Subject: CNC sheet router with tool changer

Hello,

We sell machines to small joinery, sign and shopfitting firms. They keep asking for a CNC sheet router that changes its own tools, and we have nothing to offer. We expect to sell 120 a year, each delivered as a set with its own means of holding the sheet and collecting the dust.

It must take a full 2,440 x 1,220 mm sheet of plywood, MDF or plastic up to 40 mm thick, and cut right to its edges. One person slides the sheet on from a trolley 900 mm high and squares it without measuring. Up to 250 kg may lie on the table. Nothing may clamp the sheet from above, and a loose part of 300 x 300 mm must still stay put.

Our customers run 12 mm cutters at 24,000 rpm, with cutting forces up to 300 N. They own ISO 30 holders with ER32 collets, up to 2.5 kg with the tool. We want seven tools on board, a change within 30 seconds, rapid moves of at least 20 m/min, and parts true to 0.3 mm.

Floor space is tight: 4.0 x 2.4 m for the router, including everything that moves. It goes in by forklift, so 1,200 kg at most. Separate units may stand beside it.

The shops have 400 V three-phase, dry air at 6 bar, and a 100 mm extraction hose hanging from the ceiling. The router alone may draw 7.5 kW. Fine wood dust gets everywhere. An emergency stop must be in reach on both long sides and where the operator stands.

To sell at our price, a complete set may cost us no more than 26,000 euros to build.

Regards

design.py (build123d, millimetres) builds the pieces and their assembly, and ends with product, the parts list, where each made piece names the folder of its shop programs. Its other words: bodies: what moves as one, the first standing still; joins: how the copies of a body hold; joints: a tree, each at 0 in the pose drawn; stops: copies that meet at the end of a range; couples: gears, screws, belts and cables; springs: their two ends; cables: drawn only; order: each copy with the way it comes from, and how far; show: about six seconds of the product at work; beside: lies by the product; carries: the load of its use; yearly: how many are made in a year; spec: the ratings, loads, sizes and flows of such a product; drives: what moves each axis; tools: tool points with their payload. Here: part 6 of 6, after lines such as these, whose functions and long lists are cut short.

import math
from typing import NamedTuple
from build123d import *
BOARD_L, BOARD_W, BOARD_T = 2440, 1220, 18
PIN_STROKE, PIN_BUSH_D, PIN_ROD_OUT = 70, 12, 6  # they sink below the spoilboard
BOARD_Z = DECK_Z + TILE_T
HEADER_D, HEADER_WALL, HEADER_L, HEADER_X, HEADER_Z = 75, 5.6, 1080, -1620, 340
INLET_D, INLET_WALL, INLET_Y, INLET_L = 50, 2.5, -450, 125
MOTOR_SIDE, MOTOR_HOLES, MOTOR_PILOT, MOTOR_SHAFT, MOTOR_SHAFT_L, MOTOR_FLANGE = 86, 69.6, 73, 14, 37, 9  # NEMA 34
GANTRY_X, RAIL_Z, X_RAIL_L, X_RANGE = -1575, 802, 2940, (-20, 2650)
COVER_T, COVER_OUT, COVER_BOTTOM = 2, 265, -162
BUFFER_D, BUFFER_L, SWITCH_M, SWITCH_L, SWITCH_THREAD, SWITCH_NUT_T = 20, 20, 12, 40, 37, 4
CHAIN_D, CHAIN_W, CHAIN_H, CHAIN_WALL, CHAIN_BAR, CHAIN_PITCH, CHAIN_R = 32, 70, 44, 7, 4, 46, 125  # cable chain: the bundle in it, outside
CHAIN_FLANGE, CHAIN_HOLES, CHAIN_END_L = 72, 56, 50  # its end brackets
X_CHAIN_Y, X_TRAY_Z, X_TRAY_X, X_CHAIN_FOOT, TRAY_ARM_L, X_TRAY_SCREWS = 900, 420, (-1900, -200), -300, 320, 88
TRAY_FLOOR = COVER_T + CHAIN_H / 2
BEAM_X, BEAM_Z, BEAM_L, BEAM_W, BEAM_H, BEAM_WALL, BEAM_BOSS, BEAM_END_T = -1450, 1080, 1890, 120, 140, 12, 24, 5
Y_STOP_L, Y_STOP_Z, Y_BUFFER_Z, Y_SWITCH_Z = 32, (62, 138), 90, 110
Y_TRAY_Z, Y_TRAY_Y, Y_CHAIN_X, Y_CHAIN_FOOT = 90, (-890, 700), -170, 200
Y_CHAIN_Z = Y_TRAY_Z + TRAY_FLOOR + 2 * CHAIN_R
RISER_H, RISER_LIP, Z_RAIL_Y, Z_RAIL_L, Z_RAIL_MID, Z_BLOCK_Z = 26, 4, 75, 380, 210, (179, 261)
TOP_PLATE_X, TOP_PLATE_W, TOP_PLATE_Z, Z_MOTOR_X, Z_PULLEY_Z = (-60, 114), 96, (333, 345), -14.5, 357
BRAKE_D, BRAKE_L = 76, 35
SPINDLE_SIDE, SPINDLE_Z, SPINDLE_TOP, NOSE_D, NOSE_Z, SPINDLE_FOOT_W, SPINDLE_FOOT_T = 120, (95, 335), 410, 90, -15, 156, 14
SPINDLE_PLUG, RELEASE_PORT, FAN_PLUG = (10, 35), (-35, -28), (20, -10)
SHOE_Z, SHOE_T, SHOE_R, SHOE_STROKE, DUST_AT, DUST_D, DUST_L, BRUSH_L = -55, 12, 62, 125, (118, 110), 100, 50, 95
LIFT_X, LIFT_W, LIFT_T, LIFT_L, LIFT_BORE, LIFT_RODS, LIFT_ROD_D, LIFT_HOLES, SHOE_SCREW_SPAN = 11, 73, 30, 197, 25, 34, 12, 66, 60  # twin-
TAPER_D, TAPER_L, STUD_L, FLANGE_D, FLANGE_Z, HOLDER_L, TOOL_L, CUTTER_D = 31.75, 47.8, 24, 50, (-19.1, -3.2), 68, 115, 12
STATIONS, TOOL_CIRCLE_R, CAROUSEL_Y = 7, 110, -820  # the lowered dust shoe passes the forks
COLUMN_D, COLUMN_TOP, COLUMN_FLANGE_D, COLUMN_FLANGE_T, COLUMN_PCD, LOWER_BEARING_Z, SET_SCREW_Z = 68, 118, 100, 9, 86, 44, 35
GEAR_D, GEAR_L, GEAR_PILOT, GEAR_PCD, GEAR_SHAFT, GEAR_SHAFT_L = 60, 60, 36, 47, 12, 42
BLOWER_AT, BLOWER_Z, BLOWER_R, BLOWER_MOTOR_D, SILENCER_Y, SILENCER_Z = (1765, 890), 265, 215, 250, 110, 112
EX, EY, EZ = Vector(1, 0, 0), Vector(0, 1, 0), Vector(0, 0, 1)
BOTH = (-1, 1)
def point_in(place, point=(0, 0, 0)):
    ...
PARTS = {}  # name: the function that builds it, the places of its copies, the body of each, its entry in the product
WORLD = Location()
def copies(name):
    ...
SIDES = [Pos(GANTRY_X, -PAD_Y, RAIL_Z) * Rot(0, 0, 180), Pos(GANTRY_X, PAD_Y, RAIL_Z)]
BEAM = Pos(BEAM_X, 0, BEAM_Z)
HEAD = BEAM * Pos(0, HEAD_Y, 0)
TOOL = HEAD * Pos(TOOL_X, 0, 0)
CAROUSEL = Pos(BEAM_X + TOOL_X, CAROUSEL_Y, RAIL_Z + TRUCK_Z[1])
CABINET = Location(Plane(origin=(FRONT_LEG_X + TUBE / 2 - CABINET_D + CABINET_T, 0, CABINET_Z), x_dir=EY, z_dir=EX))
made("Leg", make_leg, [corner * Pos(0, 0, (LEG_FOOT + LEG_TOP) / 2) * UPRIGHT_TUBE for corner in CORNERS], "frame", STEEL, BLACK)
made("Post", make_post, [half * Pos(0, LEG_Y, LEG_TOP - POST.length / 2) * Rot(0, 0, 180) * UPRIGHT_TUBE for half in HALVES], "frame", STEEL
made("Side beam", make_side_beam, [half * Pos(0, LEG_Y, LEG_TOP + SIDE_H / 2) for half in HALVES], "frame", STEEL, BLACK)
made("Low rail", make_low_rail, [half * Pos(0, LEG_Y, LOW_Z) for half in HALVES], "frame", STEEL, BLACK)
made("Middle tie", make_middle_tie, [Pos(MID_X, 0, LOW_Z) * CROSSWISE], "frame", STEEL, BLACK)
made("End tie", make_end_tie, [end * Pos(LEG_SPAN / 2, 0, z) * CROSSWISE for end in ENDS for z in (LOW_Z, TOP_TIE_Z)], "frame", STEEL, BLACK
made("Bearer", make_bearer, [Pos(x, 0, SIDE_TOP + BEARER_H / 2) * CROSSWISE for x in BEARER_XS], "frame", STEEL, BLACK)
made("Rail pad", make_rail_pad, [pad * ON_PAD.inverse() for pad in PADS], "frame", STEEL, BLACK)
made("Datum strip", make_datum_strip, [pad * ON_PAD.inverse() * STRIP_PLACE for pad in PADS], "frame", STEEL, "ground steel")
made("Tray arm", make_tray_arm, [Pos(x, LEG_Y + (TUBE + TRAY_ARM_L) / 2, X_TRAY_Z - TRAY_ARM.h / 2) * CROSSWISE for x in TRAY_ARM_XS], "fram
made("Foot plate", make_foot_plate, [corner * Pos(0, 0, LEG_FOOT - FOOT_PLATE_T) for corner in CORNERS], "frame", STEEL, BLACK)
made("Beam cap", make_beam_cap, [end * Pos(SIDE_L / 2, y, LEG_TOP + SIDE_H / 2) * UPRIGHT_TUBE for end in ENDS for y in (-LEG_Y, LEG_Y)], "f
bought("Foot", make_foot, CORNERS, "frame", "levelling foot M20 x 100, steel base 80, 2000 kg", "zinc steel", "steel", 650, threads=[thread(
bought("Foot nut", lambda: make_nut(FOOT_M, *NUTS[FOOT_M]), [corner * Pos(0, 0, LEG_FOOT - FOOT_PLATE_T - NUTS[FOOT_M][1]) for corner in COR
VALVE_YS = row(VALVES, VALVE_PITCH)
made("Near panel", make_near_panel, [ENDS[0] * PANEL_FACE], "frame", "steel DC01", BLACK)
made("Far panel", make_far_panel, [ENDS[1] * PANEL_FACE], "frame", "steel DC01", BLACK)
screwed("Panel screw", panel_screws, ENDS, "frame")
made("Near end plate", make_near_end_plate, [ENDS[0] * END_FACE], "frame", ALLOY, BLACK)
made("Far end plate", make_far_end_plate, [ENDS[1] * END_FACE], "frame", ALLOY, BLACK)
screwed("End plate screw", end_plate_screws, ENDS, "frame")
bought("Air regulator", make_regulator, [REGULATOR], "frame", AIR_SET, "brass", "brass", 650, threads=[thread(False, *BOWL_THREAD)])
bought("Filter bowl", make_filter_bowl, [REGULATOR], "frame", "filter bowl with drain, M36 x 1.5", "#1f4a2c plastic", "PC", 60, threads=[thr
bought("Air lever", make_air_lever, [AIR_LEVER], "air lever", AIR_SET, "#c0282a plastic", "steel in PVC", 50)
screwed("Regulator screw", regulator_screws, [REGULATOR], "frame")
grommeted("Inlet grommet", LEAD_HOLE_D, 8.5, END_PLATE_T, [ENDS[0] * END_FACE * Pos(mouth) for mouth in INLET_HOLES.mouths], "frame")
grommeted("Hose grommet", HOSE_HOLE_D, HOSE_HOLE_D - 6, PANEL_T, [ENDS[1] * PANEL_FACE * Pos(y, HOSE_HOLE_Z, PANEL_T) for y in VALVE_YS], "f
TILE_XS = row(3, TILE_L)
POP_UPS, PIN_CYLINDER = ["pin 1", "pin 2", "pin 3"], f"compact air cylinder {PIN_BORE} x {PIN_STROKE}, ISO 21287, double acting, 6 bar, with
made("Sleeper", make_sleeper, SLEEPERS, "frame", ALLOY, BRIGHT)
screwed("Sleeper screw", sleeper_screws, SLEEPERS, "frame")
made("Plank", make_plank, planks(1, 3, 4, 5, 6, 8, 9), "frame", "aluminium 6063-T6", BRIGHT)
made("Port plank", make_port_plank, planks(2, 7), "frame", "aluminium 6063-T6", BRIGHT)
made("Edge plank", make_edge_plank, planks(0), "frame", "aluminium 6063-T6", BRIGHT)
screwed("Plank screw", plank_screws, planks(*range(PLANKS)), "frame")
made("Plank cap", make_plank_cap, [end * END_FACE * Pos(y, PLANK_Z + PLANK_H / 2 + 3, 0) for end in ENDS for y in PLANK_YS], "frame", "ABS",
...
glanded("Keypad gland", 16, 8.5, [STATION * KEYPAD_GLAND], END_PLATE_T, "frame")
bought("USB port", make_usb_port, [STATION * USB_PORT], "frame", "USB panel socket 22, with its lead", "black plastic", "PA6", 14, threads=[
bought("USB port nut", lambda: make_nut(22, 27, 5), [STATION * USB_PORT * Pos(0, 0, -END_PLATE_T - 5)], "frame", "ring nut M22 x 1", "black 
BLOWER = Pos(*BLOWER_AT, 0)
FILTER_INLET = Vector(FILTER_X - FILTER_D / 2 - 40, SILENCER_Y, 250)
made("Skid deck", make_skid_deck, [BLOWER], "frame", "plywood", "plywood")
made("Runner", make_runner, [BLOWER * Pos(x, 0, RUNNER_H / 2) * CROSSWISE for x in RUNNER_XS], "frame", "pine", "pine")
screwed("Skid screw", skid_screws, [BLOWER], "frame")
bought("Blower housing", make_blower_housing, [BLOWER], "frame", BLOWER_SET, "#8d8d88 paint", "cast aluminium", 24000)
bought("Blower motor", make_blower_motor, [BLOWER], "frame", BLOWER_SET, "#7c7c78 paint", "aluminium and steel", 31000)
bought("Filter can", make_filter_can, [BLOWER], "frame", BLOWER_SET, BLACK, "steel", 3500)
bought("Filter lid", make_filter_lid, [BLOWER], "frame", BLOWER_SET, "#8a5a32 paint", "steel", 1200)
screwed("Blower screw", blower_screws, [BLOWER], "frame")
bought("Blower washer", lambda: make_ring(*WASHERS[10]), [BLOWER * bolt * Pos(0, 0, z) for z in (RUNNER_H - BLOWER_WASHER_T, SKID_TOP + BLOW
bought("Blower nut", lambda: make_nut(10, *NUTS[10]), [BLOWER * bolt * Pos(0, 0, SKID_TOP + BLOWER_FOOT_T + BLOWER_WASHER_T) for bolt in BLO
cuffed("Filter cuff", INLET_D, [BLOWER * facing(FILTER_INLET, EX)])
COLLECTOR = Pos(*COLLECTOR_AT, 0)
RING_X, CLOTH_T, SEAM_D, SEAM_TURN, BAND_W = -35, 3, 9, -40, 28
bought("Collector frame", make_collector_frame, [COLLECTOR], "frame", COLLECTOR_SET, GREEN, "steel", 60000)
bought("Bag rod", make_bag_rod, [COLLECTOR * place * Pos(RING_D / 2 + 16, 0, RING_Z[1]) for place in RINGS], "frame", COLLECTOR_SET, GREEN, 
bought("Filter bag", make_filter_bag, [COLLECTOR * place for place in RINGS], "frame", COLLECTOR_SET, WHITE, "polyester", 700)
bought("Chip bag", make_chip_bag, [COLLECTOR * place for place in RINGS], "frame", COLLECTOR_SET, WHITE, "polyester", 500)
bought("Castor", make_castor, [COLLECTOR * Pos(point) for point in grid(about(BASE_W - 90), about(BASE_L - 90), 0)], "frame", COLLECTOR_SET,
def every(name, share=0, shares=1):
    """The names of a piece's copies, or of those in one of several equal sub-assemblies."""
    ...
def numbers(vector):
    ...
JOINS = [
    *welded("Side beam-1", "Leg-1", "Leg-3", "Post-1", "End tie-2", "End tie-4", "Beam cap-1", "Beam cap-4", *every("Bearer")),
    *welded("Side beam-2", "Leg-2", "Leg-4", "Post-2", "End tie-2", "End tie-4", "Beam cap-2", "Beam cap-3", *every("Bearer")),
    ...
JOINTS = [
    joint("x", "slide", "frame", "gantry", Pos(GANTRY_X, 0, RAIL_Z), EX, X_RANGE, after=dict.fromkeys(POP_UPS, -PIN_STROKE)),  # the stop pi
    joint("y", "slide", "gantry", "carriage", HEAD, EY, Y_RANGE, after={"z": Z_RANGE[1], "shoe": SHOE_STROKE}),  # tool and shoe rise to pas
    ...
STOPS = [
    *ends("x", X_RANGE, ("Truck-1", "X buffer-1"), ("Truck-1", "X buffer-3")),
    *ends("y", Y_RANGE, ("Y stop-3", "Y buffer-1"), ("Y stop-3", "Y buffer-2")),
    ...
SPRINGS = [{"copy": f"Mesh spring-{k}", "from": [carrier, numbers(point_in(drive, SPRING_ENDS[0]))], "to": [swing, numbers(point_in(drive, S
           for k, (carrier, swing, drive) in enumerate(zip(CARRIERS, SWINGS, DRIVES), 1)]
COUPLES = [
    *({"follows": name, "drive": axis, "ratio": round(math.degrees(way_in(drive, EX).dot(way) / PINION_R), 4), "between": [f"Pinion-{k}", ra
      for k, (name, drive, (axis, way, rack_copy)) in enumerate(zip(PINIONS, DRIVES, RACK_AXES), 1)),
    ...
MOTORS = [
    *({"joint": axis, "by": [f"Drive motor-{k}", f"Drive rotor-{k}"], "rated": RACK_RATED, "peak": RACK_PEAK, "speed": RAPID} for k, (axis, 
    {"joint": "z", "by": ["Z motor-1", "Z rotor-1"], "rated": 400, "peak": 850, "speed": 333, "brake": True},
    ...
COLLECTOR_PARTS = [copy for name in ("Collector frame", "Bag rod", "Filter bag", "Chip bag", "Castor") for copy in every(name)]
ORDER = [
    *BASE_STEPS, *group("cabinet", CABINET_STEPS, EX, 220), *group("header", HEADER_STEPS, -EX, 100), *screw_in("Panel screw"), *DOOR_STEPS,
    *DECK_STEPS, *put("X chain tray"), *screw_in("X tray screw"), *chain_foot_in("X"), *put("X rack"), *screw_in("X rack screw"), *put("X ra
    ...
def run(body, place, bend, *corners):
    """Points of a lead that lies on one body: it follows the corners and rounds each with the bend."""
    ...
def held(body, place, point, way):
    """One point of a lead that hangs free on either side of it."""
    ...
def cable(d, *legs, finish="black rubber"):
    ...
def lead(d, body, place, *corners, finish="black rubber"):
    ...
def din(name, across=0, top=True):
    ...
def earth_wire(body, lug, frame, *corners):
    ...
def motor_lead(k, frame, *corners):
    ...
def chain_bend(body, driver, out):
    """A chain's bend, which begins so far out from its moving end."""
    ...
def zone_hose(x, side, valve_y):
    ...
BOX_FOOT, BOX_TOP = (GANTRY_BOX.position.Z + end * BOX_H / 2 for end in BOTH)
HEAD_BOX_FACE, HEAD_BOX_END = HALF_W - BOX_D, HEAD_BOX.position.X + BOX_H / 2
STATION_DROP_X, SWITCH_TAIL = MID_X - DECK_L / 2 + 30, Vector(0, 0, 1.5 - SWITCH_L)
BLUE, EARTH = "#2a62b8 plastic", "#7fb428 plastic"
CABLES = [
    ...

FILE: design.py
    *(earth_wire("gantry", side * UPRIGHT_EARTH, side, (-55, 137, 70), (-55, 137, BOX_FOOT)) for side in SIDES),
    earth_wire("carriage", HEAD * HEAD_EARTH, HEAD, (-48, 98, 328), (HEAD_BOX_END, 98, 328)),
    cable(CHAIN_D,
          run("frame", WORLD, 100, *(point_in(CABINET, point) for point in (din("Terminal row", 40), (*din("Terminal row", 40)[:2], 130), (300, 60, 70), (540, 60, 70))), (200, 540, X_TRAY_Z + 30),
              (-50, X_CHAIN_Y, X_TRAY_Z + TRAY_FLOOR), (X_CHAIN_FOOT - CHAIN_END_L - 2 * CHAIN_PITCH, X_CHAIN_Y, X_TRAY_Z + TRAY_FLOOR)),
          *chain_bend("gantry", SIDES[1] * CHAIN_GLAND, CHAIN_END_L + CHAIN_PITCH),
          run("gantry", SIDES[1], 90, point_in(CHAIN_GLAND, (0, 0, 45)), point_in(CHAIN_GLAND, (0, 0, -105)), (-35, 215, 10), (-50, 165, BOX_FOOT)), finish="black plastic"),
    cable(CHAIN_D,
          run("gantry", BEAM, 100, (Y_CHAIN_X, CHAIN_RISE_AT.Y, RAIL_Z + BOX_TOP - BEAM_Z), (Y_CHAIN_X, CHAIN_RISE_AT.Y, Y_TRAY_Z + TRAY_FLOOR), (Y_CHAIN_X, Y_CHAIN_FOOT - CHAIN_END_L - 2 * CHAIN_PITCH, Y_TRAY_Z + TRAY_FLOOR)),
          *chain_bend("carriage", HEAD * HEAD_GLAND, 200),
          run("carriage", HEAD, 60, point_in(HEAD_GLAND, (0, 0, 100)), (Y_CHAIN_X, -30, Y_CHAIN_Z), (Y_CHAIN_X + 12, HEAD_BOX_FACE, Y_CHAIN_Z)), finish="black plastic"),
    lead(12, "gantry", WORLD, *(point_in(SIDES[1], point) for point in ((-90, 170, BOX_FOOT), (-90, 190, 30), (65, 197, 30))), point_in(BEAM, BEAM_LEAD_AT + EZ * 60),
         point_in(BEAM, (BEAM_LEAD_AT.X, -BEAM_LEAD_AT.Y, 60)), *(point_in(SIDES[0], point) for point in ((-65, 197, 240), (-65, 172, BOX_TOP)))),
    *(motor_lead(k, side, (-80, 205, 20), (-80, 150, 50), (-80, 150, BOX_FOOT)) for k, side in enumerate(SIDES)),
    *(lead(5, "gantry", side, STOP_BUTTON.position - EX * (COVER_T + 42), (40, 205, 160), (40, 205, 60), (-35, 145, 60), (-35, 145, BOX_FOOT), finish="yellow plastic") for side in SIDES),
    lead(4, "gantry", WORLD, *(point_in(BEAM, point) for point in (point_in(Y_SWITCH, -EZ * SWITCH_L), (-60, Y_SWITCH.position.Y, Y_SWITCH_Z), (-51, -BEAM_LEAD_AT.Y, 90))),
         *(point_in(SIDES[0], point) for point in ((-74, 197, 240), (-85, 172, BOX_TOP)))),
    lead(6, "gantry", WORLD, *(point_in(SIDES[0], point) for point in ((-95, 165, BOX_FOOT), (-95, 200, -22), (-190, 200, -22))), *(point_in(CAROUSEL, (x, 0, -GEAR_L - 42)) for x in (-90, -32))),
    lead(4, "gantry", WORLD, *(point_in(SIDES[0], point) for point in ((-98, 178, BOX_FOOT), (-98, 200, -16.5), (-190, 200, -16.5))),
         *(point_in(CAROUSEL, point) for point in ((0, -INDEX_LEAD_R, -25), (0, -INDEX_LEAD_R, SET_SCREW_Z), (0, -INDEX_FACE_R - SWITCH_L, SET_SCREW_Z)))),
    motor_lead(2, HEAD, (-198.5, 80, 345), (HEAD_BOX.position.X - BOX_H / 2, 80, 345)),
    lead(8, "carriage", HEAD, (Z_MOTOR_X + 20, MOTOR_SIDE / 2 + 3, TOP_PLATE_Z[0] - 45), (Z_MOTOR_X + 20, 88, TOP_PLATE_Z[0] - 45), (Z_MOTOR_X + 20, 88, 345), (HEAD_BOX_END, 88, 345)),
    lead(4, "carriage", HEAD, (Z_MOTOR_X, BRAKE_D / 2 + 4, 229), (Z_MOTOR_X, 75, 229), (35, 75, 229), (35, 75, 370), (HEAD_BOX_END, 75, 370)),
    lead(4, "carriage", HEAD, point_in(Z_SWITCH, SWITCH_TAIL), point_in(Z_SWITCH_LEAD, (0, 0, RISER_H / 2)), point_in(Z_SWITCH_LEAD, (0, 0, -50)), (-20, 95, 385), (HEAD_BOX_END, 95, 385)),
    cable(12,  # spindle
          run("carriage", HEAD, 40, (-110, HEAD_BOX_FACE, 335), (-110, -80, 335), LID_GLANDS[0].position - EZ * 69, LID_GLANDS[0].position + EZ * 60),
          held("slide", HEAD, (95, -15, 635), (1, 0.5, 0)), held("slide", TOOL, (*SPINDLE_PLUG, SPINDLE_TOP + 18), -EZ)),
    cable(7,  # the spindle's fan
          run("carriage", HEAD, 25, (-125, HEAD_BOX_FACE, 345), (-125, -80, 345), LID_GLANDS[2].position - EZ * 59, LID_GLANDS[2].position + EZ * 60),
          held("slide", HEAD, (75, -45, 615), (1, 0.3, 0)), held("slide", TOOL, (*FAN_PLUG, SPINDLE_TOP + 12), -EZ)),
    cable(8,  # air and leads of the valve block as one
          run("carriage", HEAD, 28, (-80, HEAD_BOX_FACE, 355), LID_GLANDS[1].position - EZ * 49, LID_GLANDS[1].position + EZ * 50),
          held("slide", HEAD, (130, 35, 590), (1, 0.3, 0)), held("slide", TOOL, (80, 40, 430), (0.1, -0.1, -1)), held("slide", TOOL, (78, 20, 310), -EZ)),
    cable(8,  # air to the tool release, behind the dust hose
          held("slide", TOOL, (*RELEASE_PORT, SPINDLE_TOP + 22), EZ), held("slide", TOOL, (10, 10, 524), (1, 2, 0)), held("slide", TOOL, (36, 216, 345), (0, 0.3, -1)), held("slide", TOOL, (38, 160, 304), -EY),
          held("slide", TOOL, (56, 80, 304), (2, -3, 0)), held("slide", TOOL, (83, 40, 304), (2, -3, 0))),
    *(lead(4, "slide", TOOL, (x, 40, z), (x - 14, LIFT_Y - 9, z), *[(x - 14, LIFT_Y - 9, port)] * (port < z), (LIFT_X + LIFT_W / 2, LIFT_Y, port), finish=finish)  # air under and over the lift's pistons, and its reed switch
      for x, z, port, finish in ((78, 264, 125, BLUE), (78, 276, 276, BLUE), (78, 270, 270, "black rubber"))),
    lead(4, "slide", TOOL, (78, -40, 300), (78, -78, 300), (40, -78, 300), (40, -HALF_SPINDLE, 300), finish=BLUE),  # air that blows the taper clean
    *(zone_hose(x, side, y) for x, y in zip(TILE_XS, VALVE_YS[:2:-1]) for side in BOTH),
    lead(INLET_D, "frame", WORLD, point_in(INLET_PLACE, (0, 0, INLET_L)), (-1290, INLET_Y, HEADER_Z), (-1290, -100, 200), (-1290, 470, 200), (400, 470, 200),
         *(point_in(BLOWER, FILTER_INLET - EX * x) for x in (315, 0)), finish="black plastic"),
    lead(12, "frame", BLOWER, (-190, 55, BLOWER_Z + BLOWER_MOTOR_D / 2 + 15), (-190, 220, BLOWER_Z + BLOWER_MOTOR_D / 2 + 15), (-190, 220, 6), (-190, 360, 6)),
    lead(12, "frame", COLLECTOR, (RING_X - 280, 55, 200), (RING_X - 280, 110, 200), (RING_X - 330, 200, 6), (RING_X - 330, 880, 6)),
]


if __name__ == "__main__":
    assembly = Compound(children=[
        *copies("Leg"),  # Leg
        *copies("Post"),  # Post
        *copies("Side beam"),  # Side beam
        *copies("Low rail"),  # Low rail
        *copies("Middle tie"),  # Middle tie
        *copies("End tie"),  # End tie
        *copies("Bearer"),  # Bearer
        *copies("Rail pad"),  # Rail pad
        *copies("Datum strip"),  # Datum strip
        *copies("Tray arm"),  # Tray arm
        *copies("Foot plate"),  # Foot plate
        *copies("Beam cap"),  # Beam cap
        *copies("Foot"),  # Foot
        *copies("Foot nut"),  # Foot nut
        *copies("Near panel"),  # Near panel
        *copies("Far panel"),  # Far panel
        *copies("Panel screw"),  # Panel screw
        *copies("Near end plate"),  # Near end plate
        *copies("Far end plate"),  # Far end plate
        *copies("End plate screw"),  # End plate screw
        *copies("Air regulator"),  # Air regulator
        *copies("Filter bowl"),  # Filter bowl
        *copies("Air lever"),  # Air lever
        *copies("Regulator screw"),  # Regulator screw
        *copies("Inlet grommet"),  # Inlet grommet
        *copies("Hose grommet"),  # Hose grommet
        *copies("Sleeper"),  # Sleeper
        *copies("Sleeper screw"),  # Sleeper screw
        *copies("Plank"),  # Plank
        *copies("Port plank"),  # Port plank
        *copies("Edge plank"),  # Edge plank
        *copies("Plank screw"),  # Plank screw
        *copies("Plank cap"),  # Plank cap
        *copies("Slot nut"),  # Slot nut
        *copies("Grid tile"),  # Grid tile
        *copies("Tile screw"),  # Tile screw
        *copies("Zone cord"),  # Zone cord
        *copies("Zone port"),  # Zone port
        *copies("Spoilboard"),  # Spoilboard
        *copies("Board screw"),  # Board screw
        *copies("Stop pin"),  # Stop pin
        *copies("Pin cylinder"),  # Pin cylinder
        *copies("Pin rod"),  # Pin rod
        *copies("Pin screw"),  # Pin screw
        *copies("Pin bush"),  # Pin bush
        *copies("Length pad"),  # Length pad
        *copies("Pad screw"),  # Pad screw
        *copies("Header"),  # Header
        *copies("Header inlet"),  # Header inlet
        *copies("Header cap"),  # Header cap
        *copies("Saddle clip"),  # Saddle clip
        *copies("Clip screw"),  # Clip screw
        *copies("Zone valve"),  # Zone valve
        *copies("Valve handle"),  # Valve handle
        *copies("Port cuff"),  # Port cuff
        *copies("Valve cuff"),  # Valve cuff
        *copies("Inlet cuff"),  # Inlet cuff
        *copies("Vacuum gauge"),  # Vacuum gauge
        *copies("X rack"),  # X rack
        *copies("X rack screw"),  # X rack screw
        *copies("Y rack"),  # Y rack
        *copies("Y rack screw"),  # Y rack screw
        *copies("Drive plate"),  # Drive plate
        *copies("Pinion housing"),  # Pinion housing
        *copies("Housing screw"),  # Housing screw
        *copies("Pinion bearing"),  # Pinion bearing
        *copies("Pinion race"),  # Pinion race
        *copies("Pinion"),  # Pinion
        *copies("Pinion key"),  # Pinion key
        *copies("Large pulley"),  # Large pulley
        *copies("Large pulley screw"),  # Large pulley screw
        *copies("Drive motor"),  # Drive motor
        *copies("Drive rotor"),  # Drive rotor
        *copies("Motor screw"),  # Motor screw
        *copies("Motor nut"),  # Motor nut
        *copies("Small pulley"),  # Small pulley
        *copies("Small pulley screw"),  # Small pulley screw
        *copies("Drive belt"),  # Drive belt
        *copies("Lead grommet"),  # Lead grommet
        *copies("Pivot bush"),  # Pivot bush
        *copies("Pivot washer"),  # Pivot washer
        *copies("Pivot screw"),  # Pivot screw
        *copies("Spring anchor"),  # Spring anchor
        *copies("Anchor screw"),  # Anchor screw
        *copies("Mesh spring"),  # Mesh spring
        *copies("Spring washer"),  # Spring washer
        *copies("Spring bolt"),  # Spring bolt
        *copies("X rail"),  # X rail
        *copies("X block"),  # X block
        *copies("X rail screw"),  # X rail screw
        *copies("X stop"),  # X stop
        *copies("X stop screw"),  # X stop screw
        *copies("X buffer"),  # X buffer
        *copies("Switch arm"),  # Switch arm
        *copies("Switch arm screw"),  # Switch arm screw
        *copies("X home switch"),  # X home switch
        *copies("X home switch nut"),  # X home switch nut
        *copies("X chain tray"),  # X chain tray
        *copies("X tray screw"),  # X tray screw
        *copies("Truck"),  # Truck
        *copies("Truck screw"),  # Truck screw
        *copies("Truck dowel"),  # Truck dowel
        *copies("Upright plate"),  # Upright plate
        *copies("Upright screw"),  # Upright screw
        *copies("Upright rib"),  # Upright rib
        *copies("Near cap"),  # Near cap
        *copies("Far cap"),  # Far cap
        *copies("Cap screw"),  # Cap screw
        *copies("Cap dowel"),  # Cap dowel
        *copies("Near cover"),  # Near cover
        *copies("Far cover"),  # Far cover
        *copies("Cover screw"),  # Cover screw
        *copies("Stop button"),  # Stop button
        *copies("Stop contacts"),  # Stop contacts
        *copies("Gantry box"),  # Gantry box
        *copies("Box screw"),  # Box screw
        *copies("Upright lug"),  # Upright lug
        *copies("Upright earth screw"),  # Upright earth screw
        *copies("Cap gland"),  # Cap gland
        *copies("Cap gland nut"),  # Cap gland nut
        *copies("Carousel gland"),  # Carousel gland
        *copies("Carousel gland nut"),  # Carousel gland nut
        *copies("Upright gland"),  # Upright gland
        *copies("Upright gland nut"),  # Upright gland nut
        *copies("X chain foot"),  # X chain foot
        *copies("X chain foot screw"),  # X chain foot screw
        *copies("X chain foot nut"),  # X chain foot nut
        *copies("X chain driver"),  # X chain driver
        *copies("X chain driver screw"),  # X chain driver screw
        *copies("X chain driver nut"),  # X chain driver nut
        *copies("Beam"),  # Beam
        *copies("Beam screw"),  # Beam screw
        *copies("Beam dowel"),  # Beam dowel
        *copies("Beam end"),  # Beam end
        *copies("Beam end screw"),  # Beam end screw
        *copies("Y rail"),  # Y rail
        *copies("Y block"),  # Y block
        *copies("Y rail screw"),  # Y rail screw
        *copies("Y stop"),  # Y stop
        *copies("Y stop screw"),  # Y stop screw
        *copies("Y buffer"),  # Y buffer
        *copies("Y home switch"),  # Y home switch
        *copies("Y home switch nut"),  # Y home switch nut
        *copies("Beam grommet"),  # Beam grommet
        *copies("Y chain tray"),  # Y chain tray
        *copies("Y tray screw"),  # Y tray screw
        *copies("Carriage plate"),  # Carriage plate
        *copies("Saddle"),  # Saddle
        *copies("Y block screw"),  # Y block screw
        *copies("Saddle bolt"),  # Saddle bolt
        *copies("Saddle dowel"),  # Saddle dowel
        *copies("Shelf"),  # Shelf
        *copies("Near wall"),  # Near wall
        *copies("Far wall"),  # Far wall
        *copies("Wall screw"),  # Wall screw
        *copies("Near cheek"),  # Near cheek
        *copies("Far cheek"),  # Far cheek
        *copies("Cheek screw"),  # Cheek screw
        *copies("Head lid"),  # Head lid
        *copies("Lid screw"),  # Lid screw
        *copies("Lid gland"),  # Lid gland
        *copies("Lid gland nut"),  # Lid gland nut
        *copies("Head box"),  # Head box
        *copies("Head box screw"),  # Head box screw
        *copies("Head gland"),  # Head gland
        *copies("Head gland nut"),  # Head gland nut
        *copies("Y chain foot"),  # Y chain foot
        *copies("Y chain foot screw"),  # Y chain foot screw
        *copies("Y chain foot nut"),  # Y chain foot nut
        *copies("Y chain driver"),  # Y chain driver
        *copies("Y chain driver screw"),  # Y chain driver screw
        *copies("Head lug"),  # Head lug
        *copies("Head earth screw"),  # Head earth screw
        *copies("Riser"),  # Riser
        *copies("Riser dowel"),  # Riser dowel
        *copies("Z rail"),  # Z rail
        *copies("Z block"),  # Z block
        *copies("Z rail screw"),  # Z rail screw
        *copies("Top plate"),  # Top plate
        *copies("Top plate screw"),  # Top plate screw
        *copies("Top plate dowel"),  # Top plate dowel
        *copies("Screw support"),  # Screw support
        *copies("Support races"),  # Support races
        *copies("Support screw"),  # Support screw
        *copies("Ball screw"),  # Ball screw
        *copies("Lock nut"),  # Lock nut
        *copies("Ball nut"),  # Ball nut
        *copies("Nut block"),  # Nut block
        *copies("Nut screw"),  # Nut screw
        *copies("Foot block"),  # Foot block
        *copies("Foot block screw"),  # Foot block screw
        *copies("Floating bearing"),  # Floating bearing
        *copies("Floating race"),  # Floating race
        *copies("Z buffer"),  # Z buffer
        *copies("Z home switch"),  # Z home switch
        *copies("Z home switch nut"),  # Z home switch nut
        *copies("Switch grommet"),  # Switch grommet
        *copies("Z motor"),  # Z motor
        *copies("Z brake"),  # Z brake
        *copies("Z rotor"),  # Z rotor
        *copies("Z motor screw"),  # Z motor screw
        *copies("Z motor pulley"),  # Z motor pulley
        *copies("Z motor pulley screw"),  # Z motor pulley screw
        *copies("Z screw pulley"),  # Z screw pulley
        *copies("Z screw pulley screw"),  # Z screw pulley screw
        *copies("Z belt"),  # Z belt
        *copies("Belt guard"),  # Belt guard
        *copies("Belt guard screw"),  # Belt guard screw
        *copies("Z plate"),  # Z plate
        *copies("Z block screw"),  # Z block screw
        *copies("Nut block screw"),  # Nut block screw
        *copies("Spindle body"),  # Spindle body
        *copies("Spindle hood"),  # Spindle hood
        *copies("Spindle shaft"),  # Spindle shaft
        *copies("Spindle screw"),  # Spindle screw
        *copies("Spindle dowel"),  # Spindle dowel
        *copies("Holder"),  # Holder
        *copies("Cutter"),  # Cutter
        *copies("Valve block"),  # Valve block
        *copies("Valve screw"),  # Valve screw
        *copies("Lift cylinder"),  # Lift cylinder
        *copies("Lift rods"),  # Lift rods
        *copies("Lift screw"),  # Lift screw
        *copies("Dust shoe"),  # Dust shoe
        *copies("Dust port"),  # Dust port
        *copies("Brush"),  # Brush
        *copies("Shoe screw"),  # Shoe screw
        *copies("Shoe washer"),  # Shoe washer
        *copies("Carousel tray"),  # Carousel tray
        *copies("Carousel screw"),  # Carousel screw
        *copies("Carousel dowel"),  # Carousel dowel
        *copies("Gear motor"),  # Gear motor
        *copies("Gear shaft"),  # Gear shaft
        *copies("Gear screw"),  # Gear screw
        *copies("Column"),  # Column
        *copies("Column screw"),  # Column screw
        *copies("Column bearing"),  # Column bearing
        *copies("Column race"),  # Column race
        *copies("Arbor"),  # Arbor
        *copies("Arbor set screw"),  # Arbor set screw
        *copies("Index switch"),  # Index switch
        *copies("Index switch nut"),  # Index switch nut
        *copies("Tray grommet"),  # Tray grommet
        *copies("Tool disc"),  # Tool disc
        *copies("Disc screw"),  # Disc screw
        *copies("Fork"),  # Fork
        *copies("Fork screw"),  # Fork screw
        *copies("Guard"),  # Guard
        *copies("Guard lid"),  # Guard lid
        *copies("Guard screw"),  # Guard screw
        *copies("Cabinet"),  # Cabinet
        *copies("Cabinet near side"),  # Cabinet near side
        *copies("Cabinet far side"),  # Cabinet far side
        *copies("Cabinet door"),  # Cabinet door
        *copies("Door rib"),  # Door rib
        *copies("Door seal"),  # Door seal
        *copies("Door hinge"),  # Door hinge
        *copies("Hinge leaf"),  # Hinge leaf
        *copies("Hinge screw"),  # Hinge screw
        *copies("Leaf screw"),  # Leaf screw
        *copies("Door nut"),  # Door nut
        *copies("Door latch"),  # Door latch
        *copies("Latch cam"),  # Latch cam
        *copies("Latch nut"),  # Latch nut
        *copies("Clinch nut"),  # Clinch nut
        *copies("Earth stud"),  # Earth stud
        *copies("Earth lug"),  # Earth lug
        *copies("Earth nut"),  # Earth nut
        *copies("Inverter"),  # Inverter
        *copies("Stepper drive"),  # Stepper drive
        *copies("Motor supply"),  # Motor supply
        *copies("Case screw"),  # Case screw
        *copies("Pin valve"),  # Pin valve
        *copies("Pin valve screw"),  # Pin valve screw
        *copies("DIN rail"),  # DIN rail
        *copies("DIN screw"),  # DIN screw
        *copies("Breaker"),  # Breaker
        *copies("Control breaker"),  # Control breaker
        *copies("Supply breaker"),  # Supply breaker
        *copies("Contactor"),  # Contactor
        *copies("Drive contactor"),  # Drive contactor
        *copies("Safety relay"),  # Safety relay
        *copies("Control supply"),  # Control supply
        *copies("Fuse row"),  # Fuse row
        *copies("Terminal row"),  # Terminal row
        *copies("Motion board"),  # Motion board
        *copies("Standoff"),  # Standoff
        *copies("PCB screw"),  # PCB screw
        *copies("Fan"),  # Fan
        *copies("Grille"),  # Grille
        *copies("Grille screw"),  # Grille screw
        *copies("Fan screw"),  # Fan screw
        *copies("Mains gland"),  # Mains gland
        *copies("Mains gland nut"),  # Mains gland nut
        *copies("Chain gland"),  # Chain gland
        *copies("Chain gland nut"),  # Chain gland nut
        *copies("Signal gland"),  # Signal gland
        *copies("Signal gland nut"),  # Signal gland nut
        *copies("Main switch"),  # Main switch
        *copies("Main switch screw"),  # Main switch screw
        *copies("Switch handle"),  # Switch handle
        *copies("Reset button"),  # Reset button
        *copies("Reset contacts"),  # Reset contacts
        *copies("Keypad cradle"),  # Keypad cradle
        *copies("Keypad screw"),  # Keypad screw
        *copies("Keypad"),  # Keypad
        *copies("Keypad gland"),  # Keypad gland
        *copies("Keypad gland nut"),  # Keypad gland nut
        *copies("USB port"),  # USB port
        *copies("USB port nut"),  # USB port nut
        *copies("Skid deck"),  # Skid deck
        *copies("Runner"),  # Runner
        *copies("Skid screw"),  # Skid screw
        *copies("Blower housing"),  # Blower housing
        *copies("Blower motor"),  # Blower motor
        *copies("Filter can"),  # Filter can
        *copies("Filter lid"),  # Filter lid
        *copies("Blower screw"),  # Blower screw
        *copies("Blower washer"),  # Blower washer
        *copies("Blower nut"),  # Blower nut
        *copies("Filter cuff"),  # Filter cuff
        *copies("Collector frame"),  # Collector frame
        *copies("Bag rod"),  # Bag rod
        *copies("Filter bag"),  # Filter bag
        *copies("Chip bag"),  # Chip bag
        *copies("Castor"),  # Castor
    ])

BODIES = {"frame": []}

for part_name, (_, _, part_bodies, _) in PARTS.items():
    for copy_name, body_name in zip(every(part_name), part_bodies):
        BODIES.setdefault(body_name, []).append(copy_name)

CUT_Z = BOARD_Z + BOARD_T + 2 - (BEAM_Z + NOSE_Z - TOOL_L)  # the cutter's tip just over the spoilboard

product = {
    "name": "CNC sheet router with tool changer",
    "yearly": 120,
    "pieces": {name: entry for name, (_, _, _, entry) in PARTS.items()},
    "bodies": BODIES,
    "joins": JOINS,
    "joints": JOINTS,
    "stops": STOPS,
    "couples": COUPLES,
    "springs": SPRINGS,
    "drives": MOTORS,
    "tools": [{"on": "Spindle shaft-1", "at": numbers(point_in(TOOL, (0, 0, NOSE_Z - TOOL_L))), "payload_kg": 2.5}],
    "cables": CABLES,
    "order": ORDER,
    "show": [
        {"move": {"air lever": 90, **dict.fromkeys(POP_UPS, -PIN_STROKE), "x": 450, "y": 250, "magazine": 2 * 360 / STATIONS, "spindle": 720}, "seconds": 1.4},
        {"move": {"z": CUT_Z, "shoe": 22, "spindle": 1440}, "seconds": 0.8},
        {"move": {"x": 900, "spindle": 2880}, "seconds": 1.2, "steady": True},
        {"move": {"y": 700, "spindle": 4320}, "seconds": 1.2, "steady": True},
        {"move": {"x": 450, "y": 250, "spindle": 5760}, "seconds": 1.2, "steady": True},
        {"move": {"z": 65, "shoe": SHOE_STROKE, "magazine": 4 * 360 / STATIONS, "spindle": 6480}, "seconds": 1.5}],
    "carries": [{"on": ["Spoilboard-1"], "newtons": 2500}],
    "beside": every("Runner") + COLLECTOR_PARTS,
    "spec": {
        "grams": 1105000,  # an estimate: 970 kg for the router, 65 for the blower and 70 for the collector
        "volts": 400,
        "watts": 7500,  # the router alone
        "flows": [{"of": "air", "bar": 0.22, "in": [HEADER_X + INLET_L, INLET_Y, HEADER_Z], "out": numbers(point_in(ZONE_VALVES[0], (0, 0, 60))), "bore": 20,
                   "open": dict.fromkeys(ZONES[1:], 90), "shut": dict.fromkeys(ZONES, 90)}],
        "loads": [{"on": "Cutter-1", "newtons": 300, "way": [1, 0, 0]}],
    },
}
